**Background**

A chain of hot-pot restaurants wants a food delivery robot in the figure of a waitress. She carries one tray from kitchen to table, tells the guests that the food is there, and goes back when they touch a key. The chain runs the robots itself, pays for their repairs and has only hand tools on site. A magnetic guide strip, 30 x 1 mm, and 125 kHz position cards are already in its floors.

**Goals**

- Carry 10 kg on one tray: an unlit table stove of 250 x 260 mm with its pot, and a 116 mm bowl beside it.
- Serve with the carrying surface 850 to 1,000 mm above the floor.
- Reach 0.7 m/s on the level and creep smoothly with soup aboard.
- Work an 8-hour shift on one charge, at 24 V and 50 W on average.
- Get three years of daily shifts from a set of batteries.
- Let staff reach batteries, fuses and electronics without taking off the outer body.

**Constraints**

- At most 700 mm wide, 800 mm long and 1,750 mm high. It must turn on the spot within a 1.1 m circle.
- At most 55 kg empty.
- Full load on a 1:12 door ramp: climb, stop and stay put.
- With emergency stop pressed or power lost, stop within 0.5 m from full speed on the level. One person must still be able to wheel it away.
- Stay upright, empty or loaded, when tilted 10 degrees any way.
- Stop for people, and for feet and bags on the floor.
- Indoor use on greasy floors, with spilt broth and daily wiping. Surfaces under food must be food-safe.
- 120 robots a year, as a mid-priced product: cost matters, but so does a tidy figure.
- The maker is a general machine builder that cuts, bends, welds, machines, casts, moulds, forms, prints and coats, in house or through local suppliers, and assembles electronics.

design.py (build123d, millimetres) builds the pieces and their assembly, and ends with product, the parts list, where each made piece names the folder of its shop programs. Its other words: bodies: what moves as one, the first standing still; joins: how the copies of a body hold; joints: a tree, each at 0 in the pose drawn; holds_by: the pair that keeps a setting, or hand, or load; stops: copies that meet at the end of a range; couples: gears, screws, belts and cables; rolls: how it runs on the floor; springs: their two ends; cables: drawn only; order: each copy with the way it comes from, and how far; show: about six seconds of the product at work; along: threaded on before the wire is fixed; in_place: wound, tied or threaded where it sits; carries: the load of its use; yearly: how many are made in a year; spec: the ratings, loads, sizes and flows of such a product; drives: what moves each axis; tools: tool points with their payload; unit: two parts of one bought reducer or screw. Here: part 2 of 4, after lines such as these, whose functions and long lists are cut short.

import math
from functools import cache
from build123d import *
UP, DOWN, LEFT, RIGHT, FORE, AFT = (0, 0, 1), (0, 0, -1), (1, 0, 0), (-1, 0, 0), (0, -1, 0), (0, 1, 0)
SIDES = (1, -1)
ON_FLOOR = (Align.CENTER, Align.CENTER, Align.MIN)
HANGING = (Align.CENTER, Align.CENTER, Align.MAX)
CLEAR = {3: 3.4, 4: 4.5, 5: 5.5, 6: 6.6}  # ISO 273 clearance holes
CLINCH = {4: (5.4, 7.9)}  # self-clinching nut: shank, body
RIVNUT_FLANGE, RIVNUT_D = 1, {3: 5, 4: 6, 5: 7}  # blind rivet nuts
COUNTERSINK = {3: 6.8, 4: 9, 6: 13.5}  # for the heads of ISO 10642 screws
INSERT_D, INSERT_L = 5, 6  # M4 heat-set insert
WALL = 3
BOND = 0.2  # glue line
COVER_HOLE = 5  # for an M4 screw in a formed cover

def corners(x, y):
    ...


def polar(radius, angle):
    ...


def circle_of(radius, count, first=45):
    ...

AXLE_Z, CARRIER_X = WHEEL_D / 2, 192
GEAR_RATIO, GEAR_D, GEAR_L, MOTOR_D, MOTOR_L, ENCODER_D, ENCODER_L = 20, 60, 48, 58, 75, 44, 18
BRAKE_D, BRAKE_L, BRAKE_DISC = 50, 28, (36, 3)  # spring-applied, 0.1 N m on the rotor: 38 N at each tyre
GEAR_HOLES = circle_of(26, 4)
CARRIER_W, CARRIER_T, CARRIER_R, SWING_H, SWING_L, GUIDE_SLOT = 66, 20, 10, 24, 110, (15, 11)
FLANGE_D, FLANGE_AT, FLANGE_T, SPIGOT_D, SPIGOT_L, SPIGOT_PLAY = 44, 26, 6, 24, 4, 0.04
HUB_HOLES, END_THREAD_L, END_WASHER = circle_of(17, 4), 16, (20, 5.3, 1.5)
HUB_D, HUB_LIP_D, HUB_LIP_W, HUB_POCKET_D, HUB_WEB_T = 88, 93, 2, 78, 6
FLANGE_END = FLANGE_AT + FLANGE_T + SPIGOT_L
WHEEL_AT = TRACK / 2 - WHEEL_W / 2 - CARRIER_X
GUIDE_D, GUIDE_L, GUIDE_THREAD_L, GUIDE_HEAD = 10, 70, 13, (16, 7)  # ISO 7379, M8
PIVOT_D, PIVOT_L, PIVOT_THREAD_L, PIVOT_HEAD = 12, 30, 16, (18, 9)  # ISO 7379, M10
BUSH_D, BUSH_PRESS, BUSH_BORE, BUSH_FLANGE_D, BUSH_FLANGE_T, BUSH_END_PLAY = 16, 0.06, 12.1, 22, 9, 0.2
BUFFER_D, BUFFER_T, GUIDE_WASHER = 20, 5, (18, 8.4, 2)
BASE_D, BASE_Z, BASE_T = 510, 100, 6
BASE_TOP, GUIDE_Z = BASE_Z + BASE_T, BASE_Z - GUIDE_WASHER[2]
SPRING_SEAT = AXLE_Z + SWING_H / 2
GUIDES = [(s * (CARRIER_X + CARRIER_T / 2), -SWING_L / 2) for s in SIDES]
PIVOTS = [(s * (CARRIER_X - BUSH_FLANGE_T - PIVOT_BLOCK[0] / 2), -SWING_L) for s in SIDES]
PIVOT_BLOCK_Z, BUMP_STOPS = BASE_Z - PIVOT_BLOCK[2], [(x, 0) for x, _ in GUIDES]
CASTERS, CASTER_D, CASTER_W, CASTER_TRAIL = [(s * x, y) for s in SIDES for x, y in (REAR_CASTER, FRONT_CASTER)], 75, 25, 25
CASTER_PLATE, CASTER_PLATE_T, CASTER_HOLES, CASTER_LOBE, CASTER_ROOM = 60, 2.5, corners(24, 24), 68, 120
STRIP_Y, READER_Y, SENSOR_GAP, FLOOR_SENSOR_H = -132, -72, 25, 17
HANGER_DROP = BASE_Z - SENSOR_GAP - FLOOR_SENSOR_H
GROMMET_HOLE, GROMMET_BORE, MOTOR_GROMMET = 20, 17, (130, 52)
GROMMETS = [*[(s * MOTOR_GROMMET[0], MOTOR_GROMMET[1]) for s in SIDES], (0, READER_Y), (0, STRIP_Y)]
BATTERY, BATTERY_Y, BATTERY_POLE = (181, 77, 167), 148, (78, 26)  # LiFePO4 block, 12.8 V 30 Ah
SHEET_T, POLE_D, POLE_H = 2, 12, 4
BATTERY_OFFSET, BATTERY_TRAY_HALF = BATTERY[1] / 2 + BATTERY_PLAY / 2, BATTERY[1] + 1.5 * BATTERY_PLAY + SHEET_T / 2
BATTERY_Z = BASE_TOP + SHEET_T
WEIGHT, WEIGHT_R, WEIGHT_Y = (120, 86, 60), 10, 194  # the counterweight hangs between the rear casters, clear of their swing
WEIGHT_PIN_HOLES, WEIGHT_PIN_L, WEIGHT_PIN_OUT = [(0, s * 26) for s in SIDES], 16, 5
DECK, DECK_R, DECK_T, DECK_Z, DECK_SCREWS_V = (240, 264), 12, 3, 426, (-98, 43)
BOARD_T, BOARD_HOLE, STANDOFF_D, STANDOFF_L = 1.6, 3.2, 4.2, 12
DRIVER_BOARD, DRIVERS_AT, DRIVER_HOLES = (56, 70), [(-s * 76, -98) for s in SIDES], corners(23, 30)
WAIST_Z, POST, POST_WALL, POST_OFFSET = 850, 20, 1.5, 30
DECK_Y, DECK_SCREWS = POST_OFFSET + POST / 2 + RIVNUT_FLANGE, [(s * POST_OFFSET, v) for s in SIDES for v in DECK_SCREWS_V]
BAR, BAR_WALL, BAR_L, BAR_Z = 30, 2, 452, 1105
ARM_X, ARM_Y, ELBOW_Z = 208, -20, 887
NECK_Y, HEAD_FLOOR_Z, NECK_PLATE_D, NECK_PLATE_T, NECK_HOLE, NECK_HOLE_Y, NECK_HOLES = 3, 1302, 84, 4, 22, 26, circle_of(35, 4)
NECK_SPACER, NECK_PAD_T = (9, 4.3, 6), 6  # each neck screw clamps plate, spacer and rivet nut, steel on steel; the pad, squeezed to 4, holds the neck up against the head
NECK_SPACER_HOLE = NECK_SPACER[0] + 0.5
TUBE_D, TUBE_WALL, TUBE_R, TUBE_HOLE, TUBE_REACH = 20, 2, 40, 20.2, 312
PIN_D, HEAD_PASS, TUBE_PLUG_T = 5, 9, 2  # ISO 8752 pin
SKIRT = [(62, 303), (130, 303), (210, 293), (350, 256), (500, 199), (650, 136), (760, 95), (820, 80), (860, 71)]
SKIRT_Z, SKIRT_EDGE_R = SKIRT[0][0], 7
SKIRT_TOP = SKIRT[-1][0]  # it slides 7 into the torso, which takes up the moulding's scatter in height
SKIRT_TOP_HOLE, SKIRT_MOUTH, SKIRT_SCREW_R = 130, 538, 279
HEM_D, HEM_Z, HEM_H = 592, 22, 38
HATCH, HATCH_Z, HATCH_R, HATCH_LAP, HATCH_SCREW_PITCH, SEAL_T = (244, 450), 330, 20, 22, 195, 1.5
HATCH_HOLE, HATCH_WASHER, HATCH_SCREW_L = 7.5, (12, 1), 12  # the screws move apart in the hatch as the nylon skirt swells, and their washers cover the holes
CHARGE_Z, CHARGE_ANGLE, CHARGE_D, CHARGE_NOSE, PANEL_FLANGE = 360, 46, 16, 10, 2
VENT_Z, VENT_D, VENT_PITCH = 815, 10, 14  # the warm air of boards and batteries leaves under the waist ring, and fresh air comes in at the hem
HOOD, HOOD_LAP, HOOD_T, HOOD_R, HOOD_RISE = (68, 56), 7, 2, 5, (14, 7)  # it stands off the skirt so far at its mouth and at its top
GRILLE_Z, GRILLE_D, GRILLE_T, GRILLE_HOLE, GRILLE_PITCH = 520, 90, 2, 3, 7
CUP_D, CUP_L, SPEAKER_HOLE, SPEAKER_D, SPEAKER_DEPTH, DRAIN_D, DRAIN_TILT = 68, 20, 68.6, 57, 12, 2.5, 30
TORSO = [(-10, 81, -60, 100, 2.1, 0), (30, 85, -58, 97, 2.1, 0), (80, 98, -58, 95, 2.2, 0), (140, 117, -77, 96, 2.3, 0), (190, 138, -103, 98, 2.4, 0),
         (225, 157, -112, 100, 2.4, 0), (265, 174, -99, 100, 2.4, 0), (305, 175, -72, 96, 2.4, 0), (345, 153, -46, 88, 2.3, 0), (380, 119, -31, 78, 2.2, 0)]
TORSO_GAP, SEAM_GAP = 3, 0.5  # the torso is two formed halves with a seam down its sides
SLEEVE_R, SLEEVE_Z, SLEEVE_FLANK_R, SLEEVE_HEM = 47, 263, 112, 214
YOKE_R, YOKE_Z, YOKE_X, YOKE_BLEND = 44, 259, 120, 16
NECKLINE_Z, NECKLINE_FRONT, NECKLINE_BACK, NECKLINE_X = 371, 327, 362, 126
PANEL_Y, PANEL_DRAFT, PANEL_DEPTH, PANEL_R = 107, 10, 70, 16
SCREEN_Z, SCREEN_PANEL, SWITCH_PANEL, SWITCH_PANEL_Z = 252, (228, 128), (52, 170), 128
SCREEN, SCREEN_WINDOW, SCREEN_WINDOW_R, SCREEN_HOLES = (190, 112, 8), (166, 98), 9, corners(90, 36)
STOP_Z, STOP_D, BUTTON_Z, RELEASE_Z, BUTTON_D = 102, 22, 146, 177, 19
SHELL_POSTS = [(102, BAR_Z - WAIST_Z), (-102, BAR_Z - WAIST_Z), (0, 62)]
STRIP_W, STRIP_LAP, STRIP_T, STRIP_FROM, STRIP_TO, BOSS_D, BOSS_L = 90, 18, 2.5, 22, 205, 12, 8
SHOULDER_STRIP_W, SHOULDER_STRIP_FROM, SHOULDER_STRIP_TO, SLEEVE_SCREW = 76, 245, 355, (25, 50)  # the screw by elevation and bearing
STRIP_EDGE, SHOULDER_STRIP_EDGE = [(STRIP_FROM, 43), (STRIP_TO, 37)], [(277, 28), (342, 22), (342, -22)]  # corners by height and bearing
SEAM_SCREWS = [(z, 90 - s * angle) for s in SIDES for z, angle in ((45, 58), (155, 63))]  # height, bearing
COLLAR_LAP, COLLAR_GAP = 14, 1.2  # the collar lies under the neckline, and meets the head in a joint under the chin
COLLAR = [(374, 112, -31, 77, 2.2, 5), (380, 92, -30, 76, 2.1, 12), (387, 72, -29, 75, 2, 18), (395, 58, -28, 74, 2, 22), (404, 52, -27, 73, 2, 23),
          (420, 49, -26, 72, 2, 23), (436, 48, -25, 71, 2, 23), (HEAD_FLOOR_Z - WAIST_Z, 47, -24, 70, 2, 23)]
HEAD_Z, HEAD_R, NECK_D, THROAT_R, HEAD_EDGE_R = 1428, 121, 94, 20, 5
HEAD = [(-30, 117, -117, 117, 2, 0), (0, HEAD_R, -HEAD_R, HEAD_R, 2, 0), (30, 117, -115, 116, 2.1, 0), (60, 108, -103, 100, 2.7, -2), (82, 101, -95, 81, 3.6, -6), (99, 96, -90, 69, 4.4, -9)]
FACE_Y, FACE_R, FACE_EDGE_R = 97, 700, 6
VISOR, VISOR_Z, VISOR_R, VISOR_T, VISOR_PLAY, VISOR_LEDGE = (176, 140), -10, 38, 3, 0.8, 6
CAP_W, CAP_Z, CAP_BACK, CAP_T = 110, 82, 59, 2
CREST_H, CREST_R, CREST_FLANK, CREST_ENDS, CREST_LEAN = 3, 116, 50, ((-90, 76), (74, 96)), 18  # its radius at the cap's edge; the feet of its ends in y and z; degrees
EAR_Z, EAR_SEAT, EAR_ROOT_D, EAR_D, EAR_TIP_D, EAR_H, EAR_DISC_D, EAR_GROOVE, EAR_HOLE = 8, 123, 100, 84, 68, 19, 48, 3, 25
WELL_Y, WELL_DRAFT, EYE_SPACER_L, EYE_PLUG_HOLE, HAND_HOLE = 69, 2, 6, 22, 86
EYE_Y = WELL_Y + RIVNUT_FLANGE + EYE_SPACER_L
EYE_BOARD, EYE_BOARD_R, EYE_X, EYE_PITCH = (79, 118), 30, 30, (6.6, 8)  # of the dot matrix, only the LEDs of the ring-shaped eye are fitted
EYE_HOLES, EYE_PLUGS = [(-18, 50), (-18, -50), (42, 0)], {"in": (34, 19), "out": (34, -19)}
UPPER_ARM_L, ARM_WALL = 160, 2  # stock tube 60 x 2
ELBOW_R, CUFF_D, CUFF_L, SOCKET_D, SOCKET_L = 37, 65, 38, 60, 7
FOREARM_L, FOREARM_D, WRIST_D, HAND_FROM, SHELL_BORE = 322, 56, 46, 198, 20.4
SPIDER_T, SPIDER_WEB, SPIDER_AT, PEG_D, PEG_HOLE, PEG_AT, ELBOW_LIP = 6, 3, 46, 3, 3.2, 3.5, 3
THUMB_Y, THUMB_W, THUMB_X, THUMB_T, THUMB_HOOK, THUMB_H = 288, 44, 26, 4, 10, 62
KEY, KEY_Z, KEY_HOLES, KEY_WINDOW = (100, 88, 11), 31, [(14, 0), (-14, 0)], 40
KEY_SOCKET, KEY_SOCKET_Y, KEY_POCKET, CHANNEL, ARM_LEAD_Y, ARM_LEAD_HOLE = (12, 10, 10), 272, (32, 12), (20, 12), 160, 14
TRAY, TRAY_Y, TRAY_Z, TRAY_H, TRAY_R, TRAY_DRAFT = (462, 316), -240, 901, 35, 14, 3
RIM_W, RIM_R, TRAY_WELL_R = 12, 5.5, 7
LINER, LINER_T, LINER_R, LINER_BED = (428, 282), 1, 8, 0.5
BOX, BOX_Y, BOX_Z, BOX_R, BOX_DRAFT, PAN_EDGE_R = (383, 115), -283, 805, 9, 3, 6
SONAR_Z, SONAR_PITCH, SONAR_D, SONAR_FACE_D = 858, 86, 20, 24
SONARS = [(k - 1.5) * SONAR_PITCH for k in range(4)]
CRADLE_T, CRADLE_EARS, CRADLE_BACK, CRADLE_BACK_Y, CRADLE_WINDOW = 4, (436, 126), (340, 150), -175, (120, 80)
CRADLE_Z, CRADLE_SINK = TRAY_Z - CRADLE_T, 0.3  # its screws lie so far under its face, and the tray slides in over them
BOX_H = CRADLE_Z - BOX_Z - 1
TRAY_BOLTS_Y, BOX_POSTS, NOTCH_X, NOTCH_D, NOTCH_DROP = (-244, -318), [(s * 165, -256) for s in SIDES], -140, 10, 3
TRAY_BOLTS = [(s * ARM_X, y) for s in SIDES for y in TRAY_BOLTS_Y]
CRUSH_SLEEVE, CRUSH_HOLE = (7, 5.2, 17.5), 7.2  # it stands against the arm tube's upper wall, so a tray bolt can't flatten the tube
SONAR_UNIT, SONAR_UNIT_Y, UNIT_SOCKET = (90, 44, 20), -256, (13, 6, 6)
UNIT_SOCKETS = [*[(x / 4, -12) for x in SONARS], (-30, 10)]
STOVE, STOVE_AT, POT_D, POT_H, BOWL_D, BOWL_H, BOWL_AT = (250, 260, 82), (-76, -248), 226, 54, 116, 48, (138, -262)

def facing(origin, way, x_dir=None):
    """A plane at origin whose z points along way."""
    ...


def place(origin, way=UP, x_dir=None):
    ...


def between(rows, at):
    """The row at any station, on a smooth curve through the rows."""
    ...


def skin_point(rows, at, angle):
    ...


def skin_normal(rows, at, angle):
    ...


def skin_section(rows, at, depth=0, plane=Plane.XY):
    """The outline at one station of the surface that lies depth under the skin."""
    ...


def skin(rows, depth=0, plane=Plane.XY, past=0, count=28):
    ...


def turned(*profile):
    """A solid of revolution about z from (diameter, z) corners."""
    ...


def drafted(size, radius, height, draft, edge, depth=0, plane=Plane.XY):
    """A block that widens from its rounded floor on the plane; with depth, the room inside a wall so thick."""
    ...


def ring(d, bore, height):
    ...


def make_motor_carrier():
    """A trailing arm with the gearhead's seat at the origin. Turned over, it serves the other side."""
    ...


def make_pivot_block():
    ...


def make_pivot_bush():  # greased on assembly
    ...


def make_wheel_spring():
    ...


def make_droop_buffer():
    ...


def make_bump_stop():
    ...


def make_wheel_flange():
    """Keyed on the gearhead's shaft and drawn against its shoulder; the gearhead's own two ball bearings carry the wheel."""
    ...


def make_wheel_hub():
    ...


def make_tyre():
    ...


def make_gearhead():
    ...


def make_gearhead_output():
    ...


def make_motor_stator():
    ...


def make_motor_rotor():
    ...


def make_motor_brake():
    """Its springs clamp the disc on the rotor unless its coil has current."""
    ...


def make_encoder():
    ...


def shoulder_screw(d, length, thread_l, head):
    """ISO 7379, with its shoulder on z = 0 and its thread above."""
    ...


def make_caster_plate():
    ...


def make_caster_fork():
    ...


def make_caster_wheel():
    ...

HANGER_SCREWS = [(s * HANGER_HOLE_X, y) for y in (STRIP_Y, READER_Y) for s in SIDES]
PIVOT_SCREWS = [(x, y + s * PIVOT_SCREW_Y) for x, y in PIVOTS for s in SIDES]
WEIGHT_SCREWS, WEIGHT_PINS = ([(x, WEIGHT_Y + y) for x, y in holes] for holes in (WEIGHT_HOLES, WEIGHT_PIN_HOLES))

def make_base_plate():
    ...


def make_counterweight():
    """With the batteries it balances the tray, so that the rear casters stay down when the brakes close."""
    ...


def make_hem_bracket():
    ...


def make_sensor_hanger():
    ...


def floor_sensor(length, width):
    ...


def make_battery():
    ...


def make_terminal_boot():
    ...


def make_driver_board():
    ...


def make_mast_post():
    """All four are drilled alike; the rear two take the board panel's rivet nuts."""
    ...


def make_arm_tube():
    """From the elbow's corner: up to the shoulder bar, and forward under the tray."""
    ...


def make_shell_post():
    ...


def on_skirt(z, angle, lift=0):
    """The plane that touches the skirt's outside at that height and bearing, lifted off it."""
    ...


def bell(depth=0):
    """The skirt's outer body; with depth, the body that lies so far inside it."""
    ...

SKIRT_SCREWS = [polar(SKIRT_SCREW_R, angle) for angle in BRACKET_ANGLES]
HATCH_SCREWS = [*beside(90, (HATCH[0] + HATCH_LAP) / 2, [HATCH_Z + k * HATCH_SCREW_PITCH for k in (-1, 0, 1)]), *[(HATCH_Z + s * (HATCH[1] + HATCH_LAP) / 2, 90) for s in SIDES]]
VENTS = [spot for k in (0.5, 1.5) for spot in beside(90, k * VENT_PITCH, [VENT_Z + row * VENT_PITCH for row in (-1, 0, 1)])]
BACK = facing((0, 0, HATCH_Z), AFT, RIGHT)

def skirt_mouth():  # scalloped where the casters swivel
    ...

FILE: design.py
def make_skirt():
    with BuildPart() as part:
        add(bell())
        add(bell(WALL), mode=Mode.SUBTRACT)
        with Locations((0, 0, SKIRT_TOP)):
            Hole(SKIRT_TOP_HOLE / 2, 2 * WALL)
        with BuildSketch(Plane.XY.offset(SKIRT_Z)):
            add(skirt_mouth())
        extrude(amount=2 * WALL, mode=Mode.SUBTRACT)
        with Locations([place((x, y, SKIRT_Z), DOWN) for x, y in SKIRT_SCREWS]):
            Hole(RIVNUT_D[5] / 2, 2 * WALL)
        with BuildSketch(BACK):
            RectangleRounded(*HATCH, HATCH_R)
        extrude(amount=HEM_D, mode=Mode.SUBTRACT)
        with Locations([on_skirt(z, angle).location for z, angle in HATCH_SCREWS]):
            Cylinder(RIVNUT_D[4] / 2, 4 * WALL, rotation=(0, 0, 90), mode=Mode.SUBTRACT)
        with Locations([on_skirt(z, angle).location for z, angle in VENTS]):
            Cylinder(VENT_D / 2, 4 * WALL, mode=Mode.SUBTRACT)
        with Locations(on_skirt(CHARGE_Z, CHARGE_ANGLE).location):
            Cylinder(CHARGE_D / 2 + 0.1, 4 * WALL, mode=Mode.SUBTRACT)
        with Locations(on_skirt(GRILLE_Z, -90).location):
            Cylinder(SPEAKER_HOLE / 2, CUP_L, mode=Mode.SUBTRACT)
    return part.part


def make_hatch():  # opens on the batteries, fuses and boards
    with BuildPart() as part:
        with BuildSketch(BACK):
            Rectangle(HATCH[0] + 2 * HATCH_LAP, HATCH[1] + 2 * HATCH_LAP)
        extrude(amount=HEM_D)
        add(bell(-RIVNUT_FLANGE - WALL), mode=Mode.INTERSECT)
        add(bell(-RIVNUT_FLANGE), mode=Mode.SUBTRACT)
        with Locations([on_skirt(z, angle).location for z, angle in HATCH_SCREWS]):
            Cylinder(HATCH_HOLE / 2, 4 * WALL, mode=Mode.SUBTRACT)
    return part.part


def make_hatch_screw():  # with its captive washer, which bears on z = 0
    with BuildPart() as part:
        Cylinder(HATCH_WASHER[0] / 2, HATCH_WASHER[1], align=ON_FLOOR)
        with Locations((0, 0, HATCH_WASHER[1])):
            add(screw("ISO7380", 4, HATCH_SCREW_L))
    return part.part


def make_hatch_seal():  # foam tape all round the opening, which the hatch squeezes to the height of its rivet nuts
    with BuildPart() as part:
        with BuildSketch(BACK):
            Rectangle(HATCH[0] + 2 * HATCH_LAP - 2, HATCH[1] + 2 * HATCH_LAP - 2)
            RectangleRounded(HATCH[0] + 2, HATCH[1] + 2, HATCH_R, mode=Mode.SUBTRACT)
        extrude(amount=HEM_D)
        add(bell(-SEAL_T), mode=Mode.INTERSECT)
        add(bell(), mode=Mode.SUBTRACT)
        with Locations([on_skirt(z, angle).location for z, angle in HATCH_SCREWS]):
            Cylinder(RIVNUT_D[4] / 2 + 2, 4 * WALL, mode=Mode.SUBTRACT)
    return part.part


def scoop(depth=0):
    """The vent hood's body, which is open below; with depth, the room inside a wall so thick."""
    low, high = VENT_Z - HOOD[1] / 2 - HOOD_LAP / 2, VENT_Z + HOOD[1] / 2 - HOOD_LAP / 2
    mouth, top = (between(SKIRT, z)[0] + rise - depth for z, rise in zip((low, high), HOOD_RISE))
    with BuildPart() as part:
        with BuildSketch(Plane.YZ):
            Polygon((0, low - depth), (mouth, low - depth), (top, high - depth), (0, high - depth), align=None)
        extrude(amount=HOOD[0] / 2 - depth, both=True)
        fillet([e for e in part.edges() if e.center().Y > 1 and e.center().Z > low + 1], HOOD_R - depth)
    return part.part


def make_vent_hood():  # sheds what runs down the back past the vent holes
    with BuildPart() as part:
        with BuildSketch(facing((0, 0, VENT_Z), AFT, RIGHT)):
            RectangleRounded(HOOD[0] + 2 * HOOD_LAP, HOOD[1] + HOOD_LAP, HOOD_R)
        extrude(amount=HEM_D / 2)
        add(bell(-BOND - HOOD_T), mode=Mode.INTERSECT)
        add(scoop())
        add(scoop(HOOD_T), mode=Mode.SUBTRACT)
        add(bell(-BOND), mode=Mode.SUBTRACT)
    return part.part


def make_charge_socket():
    with BuildPart() as part:
        add(panel_part(CHARGE_D, SWITCH_L))
        add(ring(CHARGE_D, CHARGE_D - 4, CHARGE_NOSE))
    return part.part


def make_socket_cap():  # stretched over the socket's nose, and tethered to a ring behind it
    bore, d, rim, top = CHARGE_D - 0.8, CHARGE_D + 4, PANEL_FLANGE + 2, CHARGE_NOSE + 2
    with BuildPart() as part:
        with BuildSketch(Plane.YZ):
            with Locations((-d / 2, (PANEL_FLANGE + top) / 2)):
                SlotOverall(d + 6, top - PANEL_FLANGE)
                SlotOverall(d + 4, top - PANEL_FLANGE - 2, mode=Mode.SUBTRACT)
        extrude(amount=2.5, both=True)
        Cylinder(d / 2 - 1, top, align=ON_FLOOR, mode=Mode.SUBTRACT)
        add(Pos(0, 0, PANEL_FLANGE) * ring(d, bore, 1))
        add(turned((0, CHARGE_NOSE), (bore, CHARGE_NOSE), (bore, rim), (d, rim), (d, top), (0, top)))
    return part.part


def make_speaker_grille():
    seat = on_skirt(GRILLE_Z, -90).location.inverse()
    with BuildPart() as part:
        Cylinder(GRILLE_D / 2, 2 * CUP_L)
        add(seat * bell(-BOND), mode=Mode.SUBTRACT)
        Cylinder(CUP_D / 2, 2 * CUP_L)
        add(seat * bell(-BOND - GRILLE_T), mode=Mode.INTERSECT)
        add(turned((0, -3), (SPEAKER_D - 6, -3), (SPEAKER_D - 6, -SPEAKER_DEPTH), (SPEAKER_D + 0.4, -SPEAKER_DEPTH), (SPEAKER_D + 0.4, -CUP_L), (0, -CUP_L)), mode=Mode.SUBTRACT)
        with Locations(place((0, 4.5 - SPEAKER_D / 2, DRAIN_D - SPEAKER_DEPTH), (0, *polar(1, 90 + DRAIN_TILT)))):  # drains the room before the speaker
            Cylinder(DRAIN_D / 2, CUP_L, align=ON_FLOOR, mode=Mode.SUBTRACT)
        with Locations((0, 0), *[spot for k in (1, 2, 3) for spot in circle_of(k * GRILLE_PITCH, 6 * k, 0)]):
            Hole(GRILLE_HOLE / 2)
    return part.part


# ---------------------------------------------------------------- torso and neck


def back_plane(x, z):
    """On the flat panel of the back, looking into the torso."""
    return facing((x, PANEL_Y, z), FORE, LEFT)


def on_torso(z, angle):
    """The plane that touches the torso's outside at that height and bearing."""
    return facing(skin_point(TORSO, z, angle), skin_normal(TORSO, z, angle), Vector(UP).cross(skin_normal(TORSO, z, angle)))


def on_sleeve(s):
    """The plane that touches the back of a sleeve at its screw."""
    flat, up = polar(1, SLEEVE_SCREW[0])
    out, back = polar(flat, SLEEVE_SCREW[1])
    return facing((s * ARM_X, 0, SLEEVE_Z), (s * out, back, up)).offset(SLEEVE_R)


SEAM_SEATS = [*[on_torso(z, angle) for z, angle in SEAM_SCREWS], *[on_sleeve(s) for s in SIDES]]


def sleeve(depth):
    flank, low = SLEEVE_FLANK_R - depth, SLEEVE_HEM - 9 + depth
    foot = SLEEVE_R - SLEEVE_FLANK_R + math.sqrt(flank**2 - (SLEEVE_Z - low) ** 2)
    with BuildPart() as part:
        with BuildSketch(Plane.XZ):
            with BuildLine():
                RadiusArc((0, SLEEVE_Z + SLEEVE_R - depth), (SLEEVE_R - depth, SLEEVE_Z), SLEEVE_R - depth)
                RadiusArc((SLEEVE_R - depth, SLEEVE_Z), (foot, low), flank)
                Polyline((foot, low), (0, low - 2), (0, SLEEVE_Z + SLEEVE_R - depth))
            make_face()
        revolve()
    return part.part


@cache
def bodice(side, depth=0):
    """One half of the torso with its puffed sleeves, solid: side -1 is the front, 1 the back."""
    with BuildPart() as part:
        add(skin(TORSO, depth, past=depth))
        for s in SIDES:
            with BuildSketch(facing((s * YOKE_X, 0, YOKE_Z), (s, 0, 0), (0, -side, 0))):
                Circle(YOKE_R - depth)
            extrude(amount=ARM_X - YOKE_X)
            fillet(part.edges(Select.NEW), YOKE_BLEND + depth)
        for s in SIDES:
            add(Pos(s * ARM_X, 0) * Rot(0, 0, -90 * side) * sleeve(depth))
        if side > 0:
            add(drafted(SCREEN_PANEL, PANEL_R, PANEL_DEPTH, PANEL_DRAFT, PAN_EDGE_R, depth, back_plane(0, SCREEN_Z)))
            add(drafted(SWITCH_PANEL, PANEL_R, PANEL_DEPTH / 2, PANEL_DRAFT, PAN_EDGE_R, depth, back_plane(0, SWITCH_PANEL_Z)))
        split(bisect_by=facing((0, 0, 0), (0, side, 0)))
    return part.part


def neckline(lowest):
    """Centre height and radius of the arc from shoulder to shoulder."""
    radius = (NECKLINE_X**2 + (NECKLINE_Z - lowest) ** 2) / (2 * (NECKLINE_Z - lowest))
    return lowest + radius, radius


def torso_half(side, lowest):
    centre, radius = neckline(lowest)
    with BuildPart() as part:
        add(bodice(side))
        add(bodice(side, WALL), mode=Mode.SUBTRACT)
        split(bisect_by=Plane.XY.offset(TORSO_GAP))
        split(bisect_by=facing((0, side * SEAM_GAP / 2, 0), (0, side, 0)))
        with BuildSketch(Plane.XZ):
            with Locations((0, centre)):
                Circle(radius)
            with Locations([(s * ARM_X, SLEEVE_HEM) for s in SIDES]):
                Rectangle(2 * SLEEVE_R - 6, 14, align=(Align.CENTER, Align.MAX))
        extrude(amount=ARM_X, both=True, mode=Mode.SUBTRACT)
    return part.part


def make_torso_front():
    return torso_half(-1, NECKLINE_FRONT)


BACK_HOLES = [*[(CLEAR[4], x, z) for x, z in SHELL_POSTS], *[(RIVNUT_D[3], x, SCREEN_Z + z) for x, z in SCREEN_HOLES], (STOP_D + 0.3, 0, STOP_Z), *[(BUTTON_D + 0.3, 0, z) for z in (BUTTON_Z, RELEASE_Z)]]


def make_torso_back():
    with BuildPart() as part:
        add(torso_half(1, NECKLINE_BACK))
        with BuildSketch(back_plane(0, SCREEN_Z)):
            RectangleRounded(*SCREEN_WINDOW, SCREEN_WINDOW_R)
        extrude(amount=2 * WALL, mode=Mode.SUBTRACT)
        for d, x, z in BACK_HOLES:
            with Locations(back_plane(x, z).location):
                Cylinder(d / 2, 4 * WALL, mode=Mode.SUBTRACT)
        with Locations([seat.location for seat in SEAM_SEATS]):
            Cylinder(COVER_HOLE / 2, 4 * WALL, mode=Mode.SUBTRACT)
    return part.part


def square_edge(a, b):
    """The plane through two spots on the torso that stands square to its skin: a strip that ends on it keeps its full thickness."""
    start, end = skin_point(TORSO, *a), skin_point(TORSO, *b)
    return facing(start, (skin_normal(TORSO, *a) + skin_normal(TORSO, *b)).cross(end - start).normalized())


@cache
def make_left_seam_strip():  # bonded inside the front, it laps the side seam and takes the back's screws
    with BuildPart() as part:
        with Locations((0, -STRIP_LAP, STRIP_FROM)):
            Box(ARM_X, STRIP_W, STRIP_TO - STRIP_FROM, align=Align.MIN)
        add(skin(TORSO, WALL + BOND, past=WALL), mode=Mode.INTERSECT)
        add(skin(TORSO, WALL + BOND + STRIP_T, past=WALL), mode=Mode.SUBTRACT)
        split(bisect_by=square_edge(*STRIP_EDGE))
        with Locations([seat.offset(-WALL - STRIP_T / 2).location for seat in SEAM_SEATS[:2]]):
            Cylinder(BOSS_D / 2, BOSS_L, align=HANGING)
            Cylinder(INSERT_D / 2, 3 * BOSS_L, mode=Mode.SUBTRACT)
    return part.part


def make_right_seam_strip():
    return mirror(make_left_seam_strip(), Plane.YZ)


def shoulder(depth):
    """All that lies so deep under the left sleeve and shoulder, near the seam."""
    with BuildPart() as part:
        add(skin(TORSO, depth, past=WALL))
        with BuildSketch(facing((YOKE_X, 0, YOKE_Z), LEFT, DOWN)):
            Circle(YOKE_R - depth)
        extrude(amount=ARM_X - YOKE_X)
        fillet(part.edges(Select.NEW), YOKE_BLEND + depth)
        add(Pos(ARM_X, 0) * Rot(0, 0, 90) * sleeve(depth))
    return part.part


@cache
def make_left_shoulder_strip():  # bonded inside the front, it laps the seam over sleeve and shoulder and takes a screw of the back
    with BuildPart() as part:
        with Locations((YOKE_X, -STRIP_LAP, SHOULDER_STRIP_FROM)):
            Box(ARM_X, SHOULDER_STRIP_W, SHOULDER_STRIP_TO - SHOULDER_STRIP_FROM, align=Align.MIN)
        with Locations((0, 0, BAR_Z - WAIST_Z)):  # it passes over the shoulder bar
            Box(BAR_L + 6, 2 * SHOULDER_STRIP_W, BAR + 14, mode=Mode.SUBTRACT)
        add(shoulder(WALL + BOND), mode=Mode.INTERSECT)
        add(shoulder(WALL + BOND + STRIP_T), mode=Mode.SUBTRACT)
        for a, b in zip(SHOULDER_STRIP_EDGE, SHOULDER_STRIP_EDGE[1:]):
            split(bisect_by=square_edge(a, b))
        with Locations(on_sleeve(1).offset(-WALL - STRIP_T / 2).location):
            Cylinder(BOSS_D / 2, BOSS_L, align=HANGING)
            Cylinder(INSERT_D / 2, 3 * BOSS_L, mode=Mode.SUBTRACT)
    return part.part


def make_right_shoulder_strip():
    return mirror(make_left_shoulder_strip(), Plane.YZ)


def collar(depth=0):
    """The skin inside the neckline, from under the bodice's edge up to the head."""
    low = [skin_section(TORSO, z - depth, WALL + COLLAR_GAP + depth) for z in range(NECKLINE_FRONT - COLLAR_LAP - 10, NECKLINE_Z - 2, 8)]
    rows = [(z - depth * (1 if z == COLLAR[-1][0] else 0.6), half - depth, front + depth, back - depth, *rest) for z, half, front, back, *rest in COLLAR]
    return Solid.make_loft(low + [skin_section(rows, z) for z in sorted([row[0] for row in rows] + [(a[0] + b[0]) / 2 for a, b in zip(rows[3:], rows[4:])])])


def above_neckline():
    centre, radius = neckline(NECKLINE_FRONT)
    with BuildPart() as part:
        with BuildSketch(Plane.XZ):
            with Locations((0, centre)):
                Circle(radius + COLLAR_LAP)
        extrude(amount=ARM_X, both=True)
    return part.part


def neck_bores(d):  # four for the screws and one for the lead
    return [*[(d, x, y) for x, y in NECK_HOLES], (NECK_HOLE, 0, NECK_HOLE_Y)]


NECK_BORES = [(d, x, y + NECK_Y - ARM_Y) for d, x, y in neck_bores(NECK_SPACER_HOLE)]  # the spacers and the flanges of the head's rivet nuts lie in them, and centre and clock it


def neck_room():
    with BuildPart() as part:
        add(collar(WALL))
        fillet(part.faces().sort_by(Axis.Z)[-1].edges(), WALL / 2)
    return part.part


def make_neck():
    with BuildPart() as part:
        add(collar())
        add(neck_room(), mode=Mode.SUBTRACT)
        add(above_neckline(), mode=Mode.INTERSECT)
        for d, x, y in NECK_BORES:
            with Locations((x, y, COLLAR[-1][0])):
                Hole(d / 2, 2 * WALL)
    return part.part


def make_screen():
    with BuildPart() as part:
        with BuildSketch():
            RectangleRounded(*SCREEN[:2], 6)
        extrude(amount=-SCREEN[2])
        with BuildSketch(Plane.XY.offset(-SCREEN[2])):
            Rectangle(154, 86)
        extrude(amount=1, mode=Mode.SUBTRACT)
        with BuildSketch():
            RectangleRounded(SCREEN_WINDOW[0] - 1, SCREEN_WINDOW[1] - 1, SCREEN_WINDOW_R)
        extrude(amount=20)
        with Locations(SCREEN_HOLES):
            Hole(CLEAR[3] / 2)
    return part.part


def make_screen_seal():  # foam tape round the window, which the screen squeezes to the height of its rivet nuts
    with BuildPart() as part:
        with BuildSketch():
            RectangleRounded(*SCREEN[:2], 6)
            RectangleRounded(*SCREEN_WINDOW, SCREEN_WINDOW_R, mode=Mode.SUBTRACT)
            with Locations(SCREEN_HOLES):
                Circle(RIVNUT_D[3] / 2 + 2, mode=Mode.SUBTRACT)
        extrude(amount=SEAL_T)
    return part.part

def make_stop_button():
    with BuildPart() as part:
        add(turned((0, -42), (20, -42), (20, -14), (STOP_D, -14), (STOP_D, 0), (30, 0), (30, 6), (18, 6), (18, 14), (40, 14), (40, 20), (28, 25), (0, 26)))
    return part.part


def panel_part(d, length):
    return turned((0, -length), (d - 3, -length), (d - 3, -14), (d, -14), (d, 0), (d + 4, 0), (d + 3, PANEL_FLANGE), (d - 4, PANEL_FLANGE), (d - 4, 1), (0, 1))


# ---------------------------------------------------------------- head


@cache
def skull(depth=0):
    def of_ball(angle):
        r, y = polar(HEAD_R - depth, angle)
        return skin_section([(at, r, -r, r, 2, 0) for at in (-y, 1 - y)], -y, 0, Plane.XZ)

    front = HEAD[-1][0] + max(depth, 0) / 2
    return Solid.make_loft([*[of_ball(angle) for angle in range(84, -1, -12)], *[skin_section(HEAD, front * k / 7, depth, Plane.XZ) for k in range(1, 8)]])


def behind_face(depth):
    """All that lies deeper than depth behind the curved face."""
    with BuildPart() as part:
        with Locations((0, FACE_R - FACE_Y)):
            Cylinder(FACE_R - depth, 3 * HEAD_R)
    return part.part


def visor_prism(inset):
    with BuildPart() as part:
        with BuildSketch(Plane.XZ.offset(EYE_Y)):
            with Locations((0, VISOR_Z)):
                RectangleRounded(VISOR[0] - 2 * inset, VISOR[1] - 2 * inset, VISOR_R - inset)
        extrude(amount=HEAD_R)
    return part.part


EYE_SCREWS = [(s * (EYE_X + u), VISOR_Z + s * v) for s in SIDES for u, v in EYE_HOLES]
EYE_SOCKETS = [(s * (EYE_X + u), VISOR_Z + v) for s in SIDES for u, v in EYE_PLUGS.values()]
WELL_HOLES = [(RIVNUT_D[3], EYE_SCREWS), (EYE_PLUG_HOLE, EYE_SOCKETS), (HAND_HOLE, [(0, VISOR_Z)])]  # a hand goes through the middle one to lay the leads


def throat(depth):
    """The stub under the chin that flares from the neck into the head."""
    r, floor = NECK_D / 2 - depth, HEAD_FLOOR_Z - HEAD_Z + depth
    foot = HEAD_FLOOR_Z - HEAD_Z + HEAD_EDGE_R + 1
    with BuildPart() as part:
        with BuildSketch(Plane.XZ) as profile:
            with BuildLine():
                flare = JernArc((r, foot), (0, 1), THROAT_R + depth, -45)
                Polyline(flare @ 1, flare @ 1 + Vector(0, 8), (0, (flare @ 1).Y + 8), (0, floor), (r, floor), (r, foot))
            make_face()
            fillet(profile.vertices().group_by(Axis.Y)[0].sort_by(Axis.X)[-1], HEAD_EDGE_R - depth)
        revolve()
    return Rot(0, 0, 90) * part.part


def crest(depth):
    """The raised band under the cap, whose flanks slope down into the head."""
    half = lambda r: CAP_W / 2 + (CREST_R - r) / math.tan(math.radians(CREST_FLANK)) - depth / math.sin(math.radians(CREST_FLANK))
    out, up = polar(1, CREST_LEAN)
    with BuildPart() as part:
        with BuildSketch(Plane.XY.rotated((30, 0, 0))):
            Polygon([(s * half(r), r) for s, r in ((1, CAP_Z), (1, HEAD_R + 10), (-1, HEAD_R + 10), (-1, CAP_Z))], align=None)
        revolve(axis=Axis.X, revolution_arc=120)
        for y, z in CREST_ENDS:
            split(bisect_by=facing((0, y, z), (0, math.copysign(out, y), up)).offset(-depth), keep=Keep.BOTTOM)
        add(skull(depth - CREST_H), mode=Mode.INTERSECT)
    return part.part


@cache
def head_body(depth=0):
    """The head as a solid; with depth, the room inside a wall so thick."""
    well = [size - 2 * VISOR_LEDGE - 2 * (FACE_Y - WELL_Y) * math.tan(math.radians(WELL_DRAFT)) for size in VISOR]
    with BuildPart() as part:
        add(skull(depth))
        add(behind_face(depth), mode=Mode.INTERSECT)
        fillet(part.faces().sort_by(Axis.Y)[0].edges(), FACE_EDGE_R - depth)
        add(throat(depth))
        add(crest(depth))
        with Locations([place((s * (EAR_SEAT - depth), 0, EAR_Z), (s, 0, 0)) for s in SIDES]):
            add(turned((0, 0), (EAR_D - depth, 0), (EAR_ROOT_D + 4 - depth, -23), (0, -23)))
        with BuildPart(mode=Mode.SUBTRACT) as seat:
            add(visor_prism(-VISOR_PLAY - depth))
            add(behind_face(VISOR_T + BOND + depth), mode=Mode.SUBTRACT)
            if depth:
                fillet(seat.faces().sort_by(SortBy.AREA)[-1].edges(), depth + 1)
        # The well for the eye boards
        add(drafted(well, VISOR_R - VISOR_LEDGE - 1, FACE_Y - WELL_Y + 10, WELL_DRAFT, HEAD_EDGE_R, -depth, facing((0, -WELL_Y, VISOR_Z), FORE)), mode=Mode.SUBTRACT)
        if depth:  # the melt rounds the corner behind the visor's ledge
            fillet(part.edges(Select.NEW), depth / 2)
    return part.part


def make_head():
    with BuildPart() as part:
        add(head_body())
        add(head_body(WALL), mode=Mode.SUBTRACT)
        with Locations([place((s * EAR_SEAT, 0, EAR_Z), (s, 0, 0)) for s in SIDES]):
            Hole(EAR_HOLE / 2, 2 * WALL)
        for d, spots in WELL_HOLES:
            with Locations([place((x, -WELL_Y, z), FORE) for x, z in spots]):
                Cylinder(d / 2, 3 * WALL, mode=Mode.SUBTRACT)
        for d, x, y in neck_bores(RIVNUT_D[4]):
            with Locations(place((x, y, HEAD_FLOOR_Z - HEAD_Z), DOWN)):
                Hole(d / 2, 2 * WALL)
    return part.part


def make_cap():
    with BuildPart() as part:
        with BuildSketch(Plane.XY.offset(CAP_Z)):
            with Locations((0, CAP_BACK)):
                RectangleRounded(CAP_W, CAP_BACK + FACE_Y - 1, 8, align=(Align.CENTER, Align.MAX))
        extrude(amount=HEAD_R)
        add(skull(-CREST_H - BOND - CAP_T), mode=Mode.INTERSECT)
        add(skull(-CREST_H - BOND), mode=Mode.SUBTRACT)
    return part.part


def make_ear():
    disc, spigot = EAR_DISC_D, EAR_HOLE - 0.6
    with BuildPart() as part:
        add(turned((0, EAR_H), (disc, EAR_H), (disc, EAR_H - EAR_GROOVE), (disc + 2 * EAR_GROOVE, EAR_H - EAR_GROOVE), (disc + 2 * EAR_GROOVE, EAR_H), (EAR_TIP_D, EAR_H), (EAR_D, 0), (spigot, 0),
                   (spigot, -3), (spigot - 1, -4), (spigot - 5, -4), (spigot - 5, WALL), (EAR_D - 9, WALL), (EAR_TIP_D - 2, EAR_H - 6), (disc - 5, EAR_H - 6), (disc - 5, EAR_H - WALL), (0, EAR_H - WALL)))
        fillet([e for e in part.edges().filter_by(GeomType.CIRCLE) if abs(e.radius - EAR_TIP_D / 2) < 0.01], 3)
    return part.part


def make_visor():
    with BuildPart() as part:
        add(visor_prism(0))
        add(behind_face(0), mode=Mode.INTERSECT)
        add(behind_face(VISOR_T), mode=Mode.SUBTRACT)
    return part.part


def make_eye_board():
    """About the middle of its eye; the rounded end lies toward the ear."""
    with BuildPart() as part:
        with BuildSketch() as outline:
            with Locations((0.5 - EYE_X, 0)):
                Rectangle(*EYE_BOARD, align=(Align.MIN, Align.CENTER))
            fillet(outline.vertices().sort_by(Axis.X)[-2:], EYE_BOARD_R)
            with Locations(EYE_HOLES):
                Circle(BOARD_HOLE / 2, mode=Mode.SUBTRACT)
        extrude(amount=BOARD_T)
    return part.part


# ---------------------------------------------------------------- arms


def spider(d):  # it holds a shell of that bore on the arm tube; a lead and its plug pass between the spokes
    with BuildPart() as part:
        with BuildSketch():
            Circle(d / 2)
            Circle(d / 2 - SPIDER_WEB, mode=Mode.SUBTRACT)
            Circle(SHELL_BORE / 2 + SPIDER_WEB)
            Rectangle(d - SPIDER_WEB, SPIDER_WEB + 1)
            Rectangle(SPIDER_WEB + 1, d - SPIDER_WEB)
            Circle(SHELL_BORE / 2, mode=Mode.SUBTRACT)
        extrude(amount=SPIDER_T)
    return part.part


def make_arm_spider():
    return spider(SOCKET_D - 2 * ARM_WALL - BOND)


def make_upper_arm():
    with BuildPart() as part:
        add(ring(SOCKET_D, SOCKET_D - 2 * ARM_WALL, UPPER_ARM_L))
        with Locations(place((0, 0, PEG_AT), LEFT)):  # for the elbow's pegs
            Hole(PEG_HOLE / 2)
    return part.part


def elbow_body(inside=False):
    """A ball between two cuffs, whose ends are bevelled."""
    bore = SOCKET_D + 0.35
    with BuildPart() as part:
        Sphere(ELBOW_R - inside * WALL, rotation=(0, -90, 0))
        with Locations(place((0, 0, 0), UP, RIGHT), place((0, 0, 0), FORE, RIGHT)):
            add(turned((0, 0), (bore, 0), (bore, CUFF_L + 5), (0, CUFF_L + 9)) if inside else turned((0, 0), (CUFF_D, 0), (CUFF_D, CUFF_L - 2), (bore - 4, CUFF_L + 1), (0, CUFF_L + 1)))
    return part.part


def elbow_catches():
    """Two pegs, which clock the upper arm and the forearm and set their depth, and a lip under half of the seam."""
    at, r = CUFF_L - SOCKET_L + PEG_AT, ELBOW_R - WALL
    with BuildPart() as part:
        with Locations([place((SOCKET_D / 2 + 0.8, y, z), RIGHT) for y, z in ((0, at), (-at, 0))]):
            add(turned((0, 0), (PEG_D, 0), (PEG_D, 2.8), (PEG_D - 1, 3.3), (0, 3.3)))
        with BuildSketch(Plane.XY.rotated((-43, 0, 0))):
            Polygon((-ELBOW_LIP, r - 1.4), (12, r - 1.7), (0, r + 1), (0, r - 0.15), (-ELBOW_LIP, r - 0.4), align=None)
        revolve(axis=Axis.X, revolution_arc=60)
    return part.part


def make_elbow_half():
    """Turned over, it is the other half."""
    with BuildPart() as part:
        add(elbow_body())
        add(elbow_body(inside=True), mode=Mode.SUBTRACT)
        split(bisect_by=Plane.YZ)
        add(elbow_catches())
    return part.part


@cache
def forearm():
    """The left one, from the elbow's corner. The hand lies along the sensor box, and its thumb hooks over the tray's rim."""
    start, tray, rim = CUFF_L - SOCKET_L, TRAY_Z - ELBOW_Z - 0.5, TRAY_Z + TRAY_H - ELBOW_Z + 1
    tray_edge = ARM_Y - TRAY_Y - TRAY[1] / 2 - 4
    with BuildPart() as part:
        with Locations(place((0, 0, 0), FORE)):
            add(turned((0, start), (SOCKET_D, start), (SOCKET_D, CUFF_L), (FOREARM_D, tray_edge), (WRIST_D, HAND_FROM), (WRIST_D, FOREARM_L), (0, FOREARM_L)))
        fillet(part.edges().sort_by(Axis.Y)[0], 10)
        with BuildSketch(Plane.YZ.offset(THUMB_X + THUMB_T)):
            with Locations((-THUMB_Y, -12)):
                RectangleRounded(THUMB_W, THUMB_H + 12, 8, align=(Align.CENTER, Align.MIN))
            with Locations((3 - KEY_SOCKET_Y, 0)):
                RectangleRounded(THUMB_W, 24, 8)
        extrude(amount=-THUMB_T - THUMB_HOOK)
        with Locations((THUMB_X, -tray_edge, tray)):  # seat and side of the tray
            Box(SOCKET_D, FOREARM_L, rim - tray, align=(Align.MAX, Align.MAX, Align.MIN), mode=Mode.SUBTRACT)
        with Locations((TUBE_D / 2 + 1, -HAND_FROM, CRADLE_Z - ELBOW_Z - 2)):  # room for the cradle
            Box(SOCKET_D, FOREARM_L, TUBE_D, align=(Align.MAX, Align.MAX, Align.MIN), mode=Mode.SUBTRACT)
        with Locations((-TUBE_D / 4, -HAND_FROM, 0)):  # room for the sensor box
            Box(SOCKET_D, FOREARM_L, SOCKET_D, align=(Align.MAX, Align.MAX, Align.CENTER), mode=Mode.SUBTRACT)
        with BuildPart(mode=Mode.SUBTRACT):
            with Locations(place((0, 0, 0), FORE)):
                add(turned((0, start), (FOREARM_D - 6, start), (FOREARM_D - 6, tray_edge - WALL), (0, tray_edge - WALL)))
                add(turned((0, start), (FOREARM_D - 6, start), (WRIST_D - 6, HAND_FROM - 10), (0, HAND_FROM - 10)))
            with Locations((0, WALL - tray_edge, tray - 2.5)):
                Box(SOCKET_D, FOREARM_L, SOCKET_D, align=(Align.CENTER, Align.MAX, Align.MIN), mode=Mode.SUBTRACT)
        with Locations(place((0, -start, 0), AFT)):
            Hole(SHELL_BORE / 2, TUBE_REACH + TUBE_PLUG_T + 1 - start)
        with Locations(place((0, -SPIDER_AT, 0), FORE) * Rot(0, 0, 45)):
            add(spider(FOREARM_D - 2))
        with Locations(place((0, -start - PEG_AT, 0), LEFT)):  # for the elbow's pegs
            Hole(PEG_HOLE / 2)
        with Locations([(0, y - ARM_Y, 0) for y in TRAY_BOLTS_Y]):  # wells for the tray's nuts
            Hole(8.5, SOCKET_D)
    return part.part


def make_left_forearm():
    with BuildPart() as part:
        add(forearm())
        with Locations((0, 12 - HAND_FROM, 0)):  # the touch key's lead runs beside the tube to a pocket for its socket
            Box(CHANNEL[0], KEY_SOCKET_Y - HAND_FROM + 12, CHANNEL[1], align=(Align.MIN, Align.MAX, Align.CENTER), mode=Mode.SUBTRACT)
        with Locations((0, -KEY_SOCKET_Y - KEY_SOCKET[0] / 2 - 2, 0)):
            Box(SOCKET_D, *KEY_POCKET, align=(Align.MIN, Align.MIN, Align.CENTER), mode=Mode.SUBTRACT)
        with Locations([place((THUMB_X, u - THUMB_Y, KEY_Z + v), RIGHT) for u, v in KEY_HOLES]):
            CounterSinkHole(CLEAR[3] / 2, COUNTERSINK[3] / 2, THUMB_T, 90)
    return part.part


def make_right_forearm():
    with BuildPart() as part:
        add(mirror(forearm(), Plane.YZ))
        with Locations(place((0, -ARM_LEAD_Y, 0), LEFT)):  # the sonar unit's lead leaves under the tray
            Cylinder(ARM_LEAD_HOLE / 2, SOCKET_D, align=ON_FLOOR, mode=Mode.SUBTRACT)
    return part.part


def make_touch_key():
    with BuildPart() as part:
        with BuildSketch():
            RectangleRounded(*KEY[:2], 6)
        extrude(amount=KEY[2])
        chamfer(part.faces().sort_by(Axis.Z)[-1].edges(), 1.5)
        with BuildSketch(Plane.XY.offset(KEY[2])):  # the lit field
            RectangleRounded(KEY_WINDOW, KEY_WINDOW, 4)
        extrude(amount=-0.5, mode=Mode.SUBTRACT)
        with Locations([place((u, v, 0), DOWN) for u, v in KEY_HOLES]):
            Hole(1.5, 6.5)
        with Locations((THUMB_Y - KEY_SOCKET_Y, -KEY_Z)):  # lead socket
            Box(*KEY_SOCKET, align=HANGING)
    return part.part


# ---------------------------------------------------------------- tray


def tray_body(depth=0, height=TRAY_H):
    """All that lies depth under the tray's upper side: a well in a broad rim, which is turned down outside by height."""
    well = [size - 2 * RIM_W - 2 * (TRAY_H - WALL) * math.tan(math.radians(TRAY_DRAFT)) for size in TRAY]
    with BuildPart() as part:
        add(drafted(TRAY, TRAY_R, height - depth, TRAY_DRAFT, RIM_R, depth, facing((0, 0, TRAY_H), DOWN)))
        add(drafted(well, TRAY_WELL_R, TRAY_H, TRAY_DRAFT, PAN_EDGE_R - WALL, -depth, Plane.XY.offset(WALL)), mode=Mode.SUBTRACT)
        fillet(part.edges(Select.NEW), RIM_R - depth)
    return part.part


def box_body(depth=0, height=BOX_H):
    return drafted(BOX, BOX_R, height, BOX_DRAFT, PAN_EDGE_R, depth)


def on_box(way, along, z):
    """The plane on the outside of the box's wall that looks that way."""
    half = (BOX[0] if way[0] else BOX[1]) / 2 + (z - BOX_Z) * math.tan(math.radians(BOX_DRAFT))
    c, s = polar(1, BOX_DRAFT)
    return facing((way[0] * half if way[0] else along, along if way[0] else way[1] * half, z - BOX_Z), (way[0] * c, way[1] * c, -s))


NOTCH_Z = BOX_Z + BOX_H - NOTCH_DROP
BOX_NOTCH = on_box(AFT, NOTCH_X, NOTCH_Z)  # open to the rim, so that the box rises round its plugged lead


def make_tray():
    with BuildPart() as part:
        add(tray_body())
        add(tray_body(WALL), mode=Mode.SUBTRACT)
        with Locations([(x, y - TRAY_Y) for x, y in TRAY_BOLTS]):
            Hole(CLEAR[5] / 2)
    return part.part


def liner_layer(thickness):
    with BuildPart() as part:
        with BuildSketch():
            RectangleRounded(*LINER, LINER_R)
            with Locations([(x, y - TRAY_Y) for x, y in TRAY_BOLTS]):
                Circle(CLEAR[5] / 2, mode=Mode.SUBTRACT)
        extrude(amount=thickness)
    return part.part


def make_tray_liner():
    return liner_layer(LINER_T)


def make_liner_bed():  # the silicone under the liner, which shears as the tray grows against the steel
    return liner_layer(LINER_BED)


def make_tray_cradle():
    with BuildPart() as part:
        with BuildSketch() as outline:
            with Locations((0, BOX_Y - TRAY_Y)):
                Rectangle(*CRADLE_EARS)
            with Locations((0, CRADLE_BACK_Y - TRAY_Y)):
                Rectangle(*CRADLE_BACK)
            fillet(outline.vertices(), 8)
            with Locations([(s * (CRADLE_WINDOW[0] / 2 + 16), CRADLE_BACK_Y - TRAY_Y + 8) for s in SIDES]):
                RectangleRounded(*CRADLE_WINDOW, 12, mode=Mode.SUBTRACT)
            with Locations([(x, y - TRAY_Y) for x, y in TRAY_BOLTS]):
                Circle(CLEAR[5] / 2, mode=Mode.SUBTRACT)
        extrude(amount=CRADLE_T)
        with Locations([(x, y - TRAY_Y, CRADLE_T) for x, y in BOX_POSTS]):
            CounterSinkHole(CLEAR[4] / 2, COUNTERSINK[4] / 2 + CRADLE_SINK, counter_sink_angle=90)
    return part.part


def make_sensor_box():
    with BuildPart() as part:
        add(box_body())
        add(box_body(WALL), mode=Mode.SUBTRACT)
        with Locations([on_box(FORE, x, SONAR_Z).location for x in SONARS]):
            Cylinder(SONAR_D / 2, 4 * WALL, mode=Mode.SUBTRACT)
        with Locations(BOX_NOTCH.location):
            Cylinder(NOTCH_D / 2, 4 * WALL, mode=Mode.SUBTRACT)
        with Locations([(x, y - BOX_Y) for x, y in BOX_POSTS]):
            Hole(CLEAR[4] / 2)
    return part.part


def make_sonar():
    d = SONAR_D - 0.2
    return turned((0, 1.2), (15, 1.2), (15, 2), (SONAR_FACE_D - 2, 2), (SONAR_FACE_D, 0), (d, 0), (d, -WALL - 0.1), (d + 1, -WALL - 0.1), (d, -WALL - 3), (d, -18), (8, -18), (8, -22), (0, -22))


def make_sonar_unit():
    with BuildPart() as part:
        Box(*SONAR_UNIT, align=ON_FLOOR)
        fillet(part.edges().filter_by(Axis.Z), 3)
        with Locations([(x, y, SONAR_UNIT[2]) for x, y in UNIT_SOCKETS]):
            Box(*UNIT_SOCKET, align=ON_FLOOR)
    return part.part


# ---------------------------------------------------------------- the meal


def make_stove():
    with BuildPart() as part:
        Box(*STOVE[:2], STOVE[2] - 12, align=ON_FLOOR)
        fillet(part.edges().filter_by(Axis.Z), 10)
        with Locations((0, 0, STOVE[2] - 12)):
            add(ring(150, 130, 12))
        with Locations(place((30, -STOVE[1] / 2, STOVE[2] - 32), FORE)):
            Cylinder(17, 8, align=ON_FLOOR)
    return part.part


def dish(d, foot, height, filled):
    return turned((0, 0), (foot, 0), (0.3 * foot + 0.7 * d, 0.4 * height), (d, height), (d - 8, height), (d - 14, filled), (0, filled))


# ---------------------------------------------------------------- standard parts


@cache
def screw(kind, d, length):
    head_d, head_h = {"ISO4762": {3: (5.5, 3), 4: (7, 4), 5: (8.5, 5), 6: (10, 6)}, "ISO7380": {3: (5.7, 1.65), 4: (7.6, 2.2), 5: (9.5, 2.75), 6: (10.5, 3.3)}, "ISO10642": {3: (6.7, 1.85), 4: (COUNTERSINK[4], 2.5), 6: (COUNTERSINK[6], 3.75)}}[kind][d]
    shank = [(0, -length), (d - 1, -length), (d, 0.5 - length)]
    head = {"ISO4762": [(d, 0), (head_d, 0), (head_d, 0.9 * head_h), (0.9 * head_d, head_h), (0, head_h)],
            "ISO7380": [(d, 0), (head_d, 0), (head_d, 0.15 * head_h), (0.8 * head_d, 0.6 * head_h), (0.8 * d, head_h), (0, head_h)],
            "ISO10642": [(d, -head_h), (head_d, 0), (0, 0)]}[kind]
    with BuildPart() as part:
        add(turned(*shank, *head))
        with BuildSketch(Plane.XY.offset(head[-1][1])):
            RegularPolygon(0.32 * d, 6, major_radius=False)
        extrude(amount=-0.6 * head_h, mode=Mode.SUBTRACT)
    return part.part


@cache
def nut(d, flats, height, collar_h=0):
    with BuildPart() as part:
        with BuildSketch():
            RegularPolygon(flats / 2, 6, major_radius=False)
        extrude(amount=height)
        if collar_h:
            Cylinder(0.45 * flats, height + collar_h, align=ON_FLOOR)
        Hole(d / 2)
    return part.part


def rivet_nut(d):  # without the bulge that setting raises behind the wall
    body = RIVNUT_D[d]
    return turned((d, RIVNUT_FLANGE), (body + 3, RIVNUT_FLANGE), (body + 3, 0), (body, 0), (body, -9), (d, -9))


def clinch_nut(d):
    shank, body = CLINCH[d]
    return turned((d, -0.9), (shank, -0.9), (shank, 0), (body, 0), (body, 2), (d, 2))


def make_tube_plug():
    d = TUBE_D - 2 * TUBE_WALL + 0.6
    return turned((0, TUBE_PLUG_T), (TUBE_D - 1, TUBE_PLUG_T), (TUBE_D - 0.4, 0), (d, 0), (d, -7), (d - 1, -8), (d - 4, -8), (d - 4, 0), (0, 0))


def make_grommet(plate):
    d, lip = GROMMET_HOLE - 0.2, GROMMET_HOLE + 4
    return turned((GROMMET_BORE, -3), (d - 0.6, -3), (d + 1, -0.1), (d, -0.1), (d, plate), (lip, plate), (lip, plate + 2), (GROMMET_BORE, plate + 2))


# ---------------------------------------------------------------- assembly

UNITS = [place((s * CARRIER_X, 0, AXLE_Z), (s, 0, 0), AFT) for s in SIDES]
MOTORS = [unit * Pos(0, 0, -GEAR_L) * Rot(0, 0, 180) for unit in UNITS]
TORSO_AT, HEAD_AT, BOX_AT = Pos(0, ARM_Y, WAIST_Z), Pos(0, NECK_Y, HEAD_Z), Pos(0, BOX_Y, BOX_Z)
ELBOWS = [Pos(s * ARM_X, ARM_Y, ELBOW_Z) for s in SIDES]
DECK_AT = place((0, DECK_Y, DECK_Z), AFT, RIGHT)
DRIVERS = [DECK_AT * Pos(u, v, STANDOFF_L) * Rot(0, 0, -90 * s) for s, (u, v) in zip(SIDES, DRIVERS_AT)]
POLES = [(x, BATTERY_Y + y, BATTERY_Z + BATTERY[2]) for x, y in corners(BATTERY_POLE[0], BATTERY_OFFSET + BATTERY_POLE[1])]
KEY_X, SPEAKER_L, SWITCH_L = ARM_X + THUMB_X + THUMB_T, 22, 26


def on_back(x, z, lift=0):
    return TORSO_AT * place((x, PANEL_Y + lift, z), AFT)


if __name__ == "__main__":
    carrier, pivot_block, bush, spring, buffer = make_motor_carrier(), make_pivot_block(), make_pivot_bush(), make_wheel_spring(), make_droop_buffer()
    guide_pin, pivot_pin = shoulder_screw(GUIDE_D, GUIDE_L, GUIDE_THREAD_L, GUIDE_HEAD), shoulder_screw(PIVOT_D, PIVOT_L, PIVOT_THREAD_L, PIVOT_HEAD)
    gearhead, output, stator, rotor, brake, encoder = make_gearhead(), make_gearhead_output(), make_motor_stator(), make_motor_rotor(), make_motor_brake(), make_encoder()
    flange, hub, tyre, bump_stop = make_wheel_flange(), make_wheel_hub(), make_tyre(), make_bump_stop()
    caster_plate, caster_fork, caster_wheel, bracket, hanger, grommet = make_caster_plate(), make_caster_fork(), make_caster_wheel(), make_hem_bracket(), make_sensor_hanger(), make_grommet(BASE_T)
    battery, weight_pin, driver, post, shell_post = make_battery(), ring(PIN_D, PIN_D - 2, WEIGHT_PIN_L), make_driver_board(), make_mast_post(), make_shell_post()
    tube, upper_arm, arm_spider, elbow, ear, eye, sonar = make_arm_tube(), make_upper_arm(), make_arm_spider(), make_elbow_half(), make_ear(), make_eye_board(), make_sonar()
    standoff, clinch, insert, rivet_nuts = ring(STANDOFF_D, 3, STANDOFF_L), clinch_nut(4), turned((4, 0), (INSERT_D, 0), (INSERT_D, -INSERT_L), (4, -INSERT_L)), {d: rivet_nut(d) for d in RIVNUT_D}
    guide_washer, crush_sleeve, neck_spacer, boot, hatch_screw = ring(*GUIDE_WASHER), ring(*CRUSH_SLEEVE), ring(*NECK_SPACER), make_terminal_boot(), make_hatch_screw()
    end_washer, eye_spacer, shoulder_pin, tube_plug = ring(*END_WASHER), ring(6, BOARD_HOLE, EYE_SPACER_L), ring(PIN_D, PIN_D - 2, BAR), make_tube_plug()
    speaker = turned((0, -3), (20, -5), (SPEAKER_D - 8, -1), (SPEAKER_D - 8, 0), (SPEAKER_D, 0), (SPEAKER_D, -3), (32, -11), (32, -SPEAKER_L), (0, -SPEAKER_L))
    assembly = Compound(children=[
        Pos(0, 0, BASE_Z) * make_base_plate(),  # Base plate-1
        *[unit * carrier for unit in UNITS],  # Motor carrier
        *[Pos(x, y, PIVOT_BLOCK_Z) * pivot_block for x, y in PIVOTS],  # Pivot block
        *[Pos(x, y, BASE_TOP) * screw("ISO10642", 6, 16) for x, y in PIVOT_SCREWS],  # Pivot screw
        *[unit * Pos(-SWING_L, 0, 0) * bush for unit in UNITS],  # Pivot bush
        *[unit * place((-SWING_L, 0, -BUSH_FLANGE_T), DOWN) * pivot_pin for unit in UNITS],  # Pivot pin
        *[Pos(x, y, SPRING_SEAT) * spring for x, y in GUIDES],  # Wheel spring
        *[Pos(x, y, GUIDE_Z - GUIDE_L) * buffer for x, y in GUIDES],  # Droop buffer
        *[Pos(x, y, GUIDE_Z) * guide_pin for x, y in GUIDES],  # Guide pin
        *[Pos(x, y, GUIDE_Z) * guide_washer for x, y in GUIDES],  # Guide washer
        *[Pos(x, y, BASE_TOP) * nut(8, 13, 4) for x, y in GUIDES],  # Guide nut
        *[Pos(x, y, BASE_Z) * bump_stop for x, y in BUMP_STOPS],  # Bump stop
        *[unit * flange for unit in UNITS],  # Wheel flange
        *[unit * gearhead for unit in UNITS],  # Gearhead
        *[unit * output for unit in UNITS],  # Gearhead output
        *[motor * stator for motor in MOTORS],  # Motor stator
        *[motor * rotor for motor in MOTORS],  # Motor rotor
        *[motor * Pos(0, 0, -MOTOR_L) * brake for motor in MOTORS],  # Motor brake
        *[motor * Pos(0, 0, -MOTOR_L - BRAKE_L) * encoder for motor in MOTORS],  # Encoder
        *[unit * Pos(x, y, CARRIER_T) * screw("ISO4762", 5, 30) for unit in UNITS for x, y in GEAR_HOLES],  # Gearhead screw
        *[unit * Pos(0, 0, FLANGE_END) * end_washer for unit in UNITS],  # End washer
        *[unit * Pos(0, 0, FLANGE_END + END_WASHER[2]) * screw("ISO4762", 5, 16) for unit in UNITS],  # End screw
        *[unit * Pos(0, 0, WHEEL_AT) * hub for unit in UNITS],  # Wheel hub
        *[unit * Pos(0, 0, WHEEL_AT + HUB_LIP_W) * tyre for unit in UNITS],  # Tyre
        *[unit * Pos(x, y, FLANGE_AT + FLANGE_T + HUB_WEB_T) * screw("ISO4762", 4, 12) for unit in UNITS for x, y in HUB_HOLES],  # Wheel screw
        *[Pos(x, y, BASE_Z) * caster_plate for x, y in CASTERS],  # Caster plate
        *[Pos(x, y, BASE_Z) * caster_fork for x, y in CASTERS],  # Caster fork
        *[place((x, y + CASTER_TRAIL, CASTER_D / 2), LEFT) * caster_wheel for x, y in CASTERS],  # Caster wheel
        *[place((x + u, y + v, BASE_Z - CASTER_PLATE_T), DOWN) * screw("ISO7380", 6, 8) for x, y in CASTERS for u, v in CASTER_HOLES],  # Caster screw
        Pos(0, WEIGHT_Y, BASE_Z - WEIGHT[2]) * make_counterweight(),  # Counterweight-1

        *[Pos(x, y, BASE_Z + WEIGHT_PIN_OUT - WEIGHT_PIN_L) * weight_pin for x, y in WEIGHT_PINS],  # Counterweight pin
        *[Pos(x, y, BASE_TOP) * screw("ISO10642", 6, 16) for x, y in WEIGHT_SCREWS],  # Counterweight screw
        *[Pos(x, y, BASE_Z) * grommet for x, y in GROMMETS],  # Grommet
        *[Pos(0, y, BASE_Z) * hanger for y in (STRIP_Y, READER_Y)],  # Sensor hanger
        *[place((x, y, BASE_Z - SHEET_T), DOWN) * screw("ISO4762", 4, 8) for x, y in HANGER_SCREWS],  # Hanger screw
        Pos(0, STRIP_Y, BASE_Z - HANGER_DROP) * floor_sensor(120, 28),  # Strip sensor-1
        Pos(0, READER_Y, BASE_Z - HANGER_DROP) * floor_sensor(84, 52),  # Card reader-1
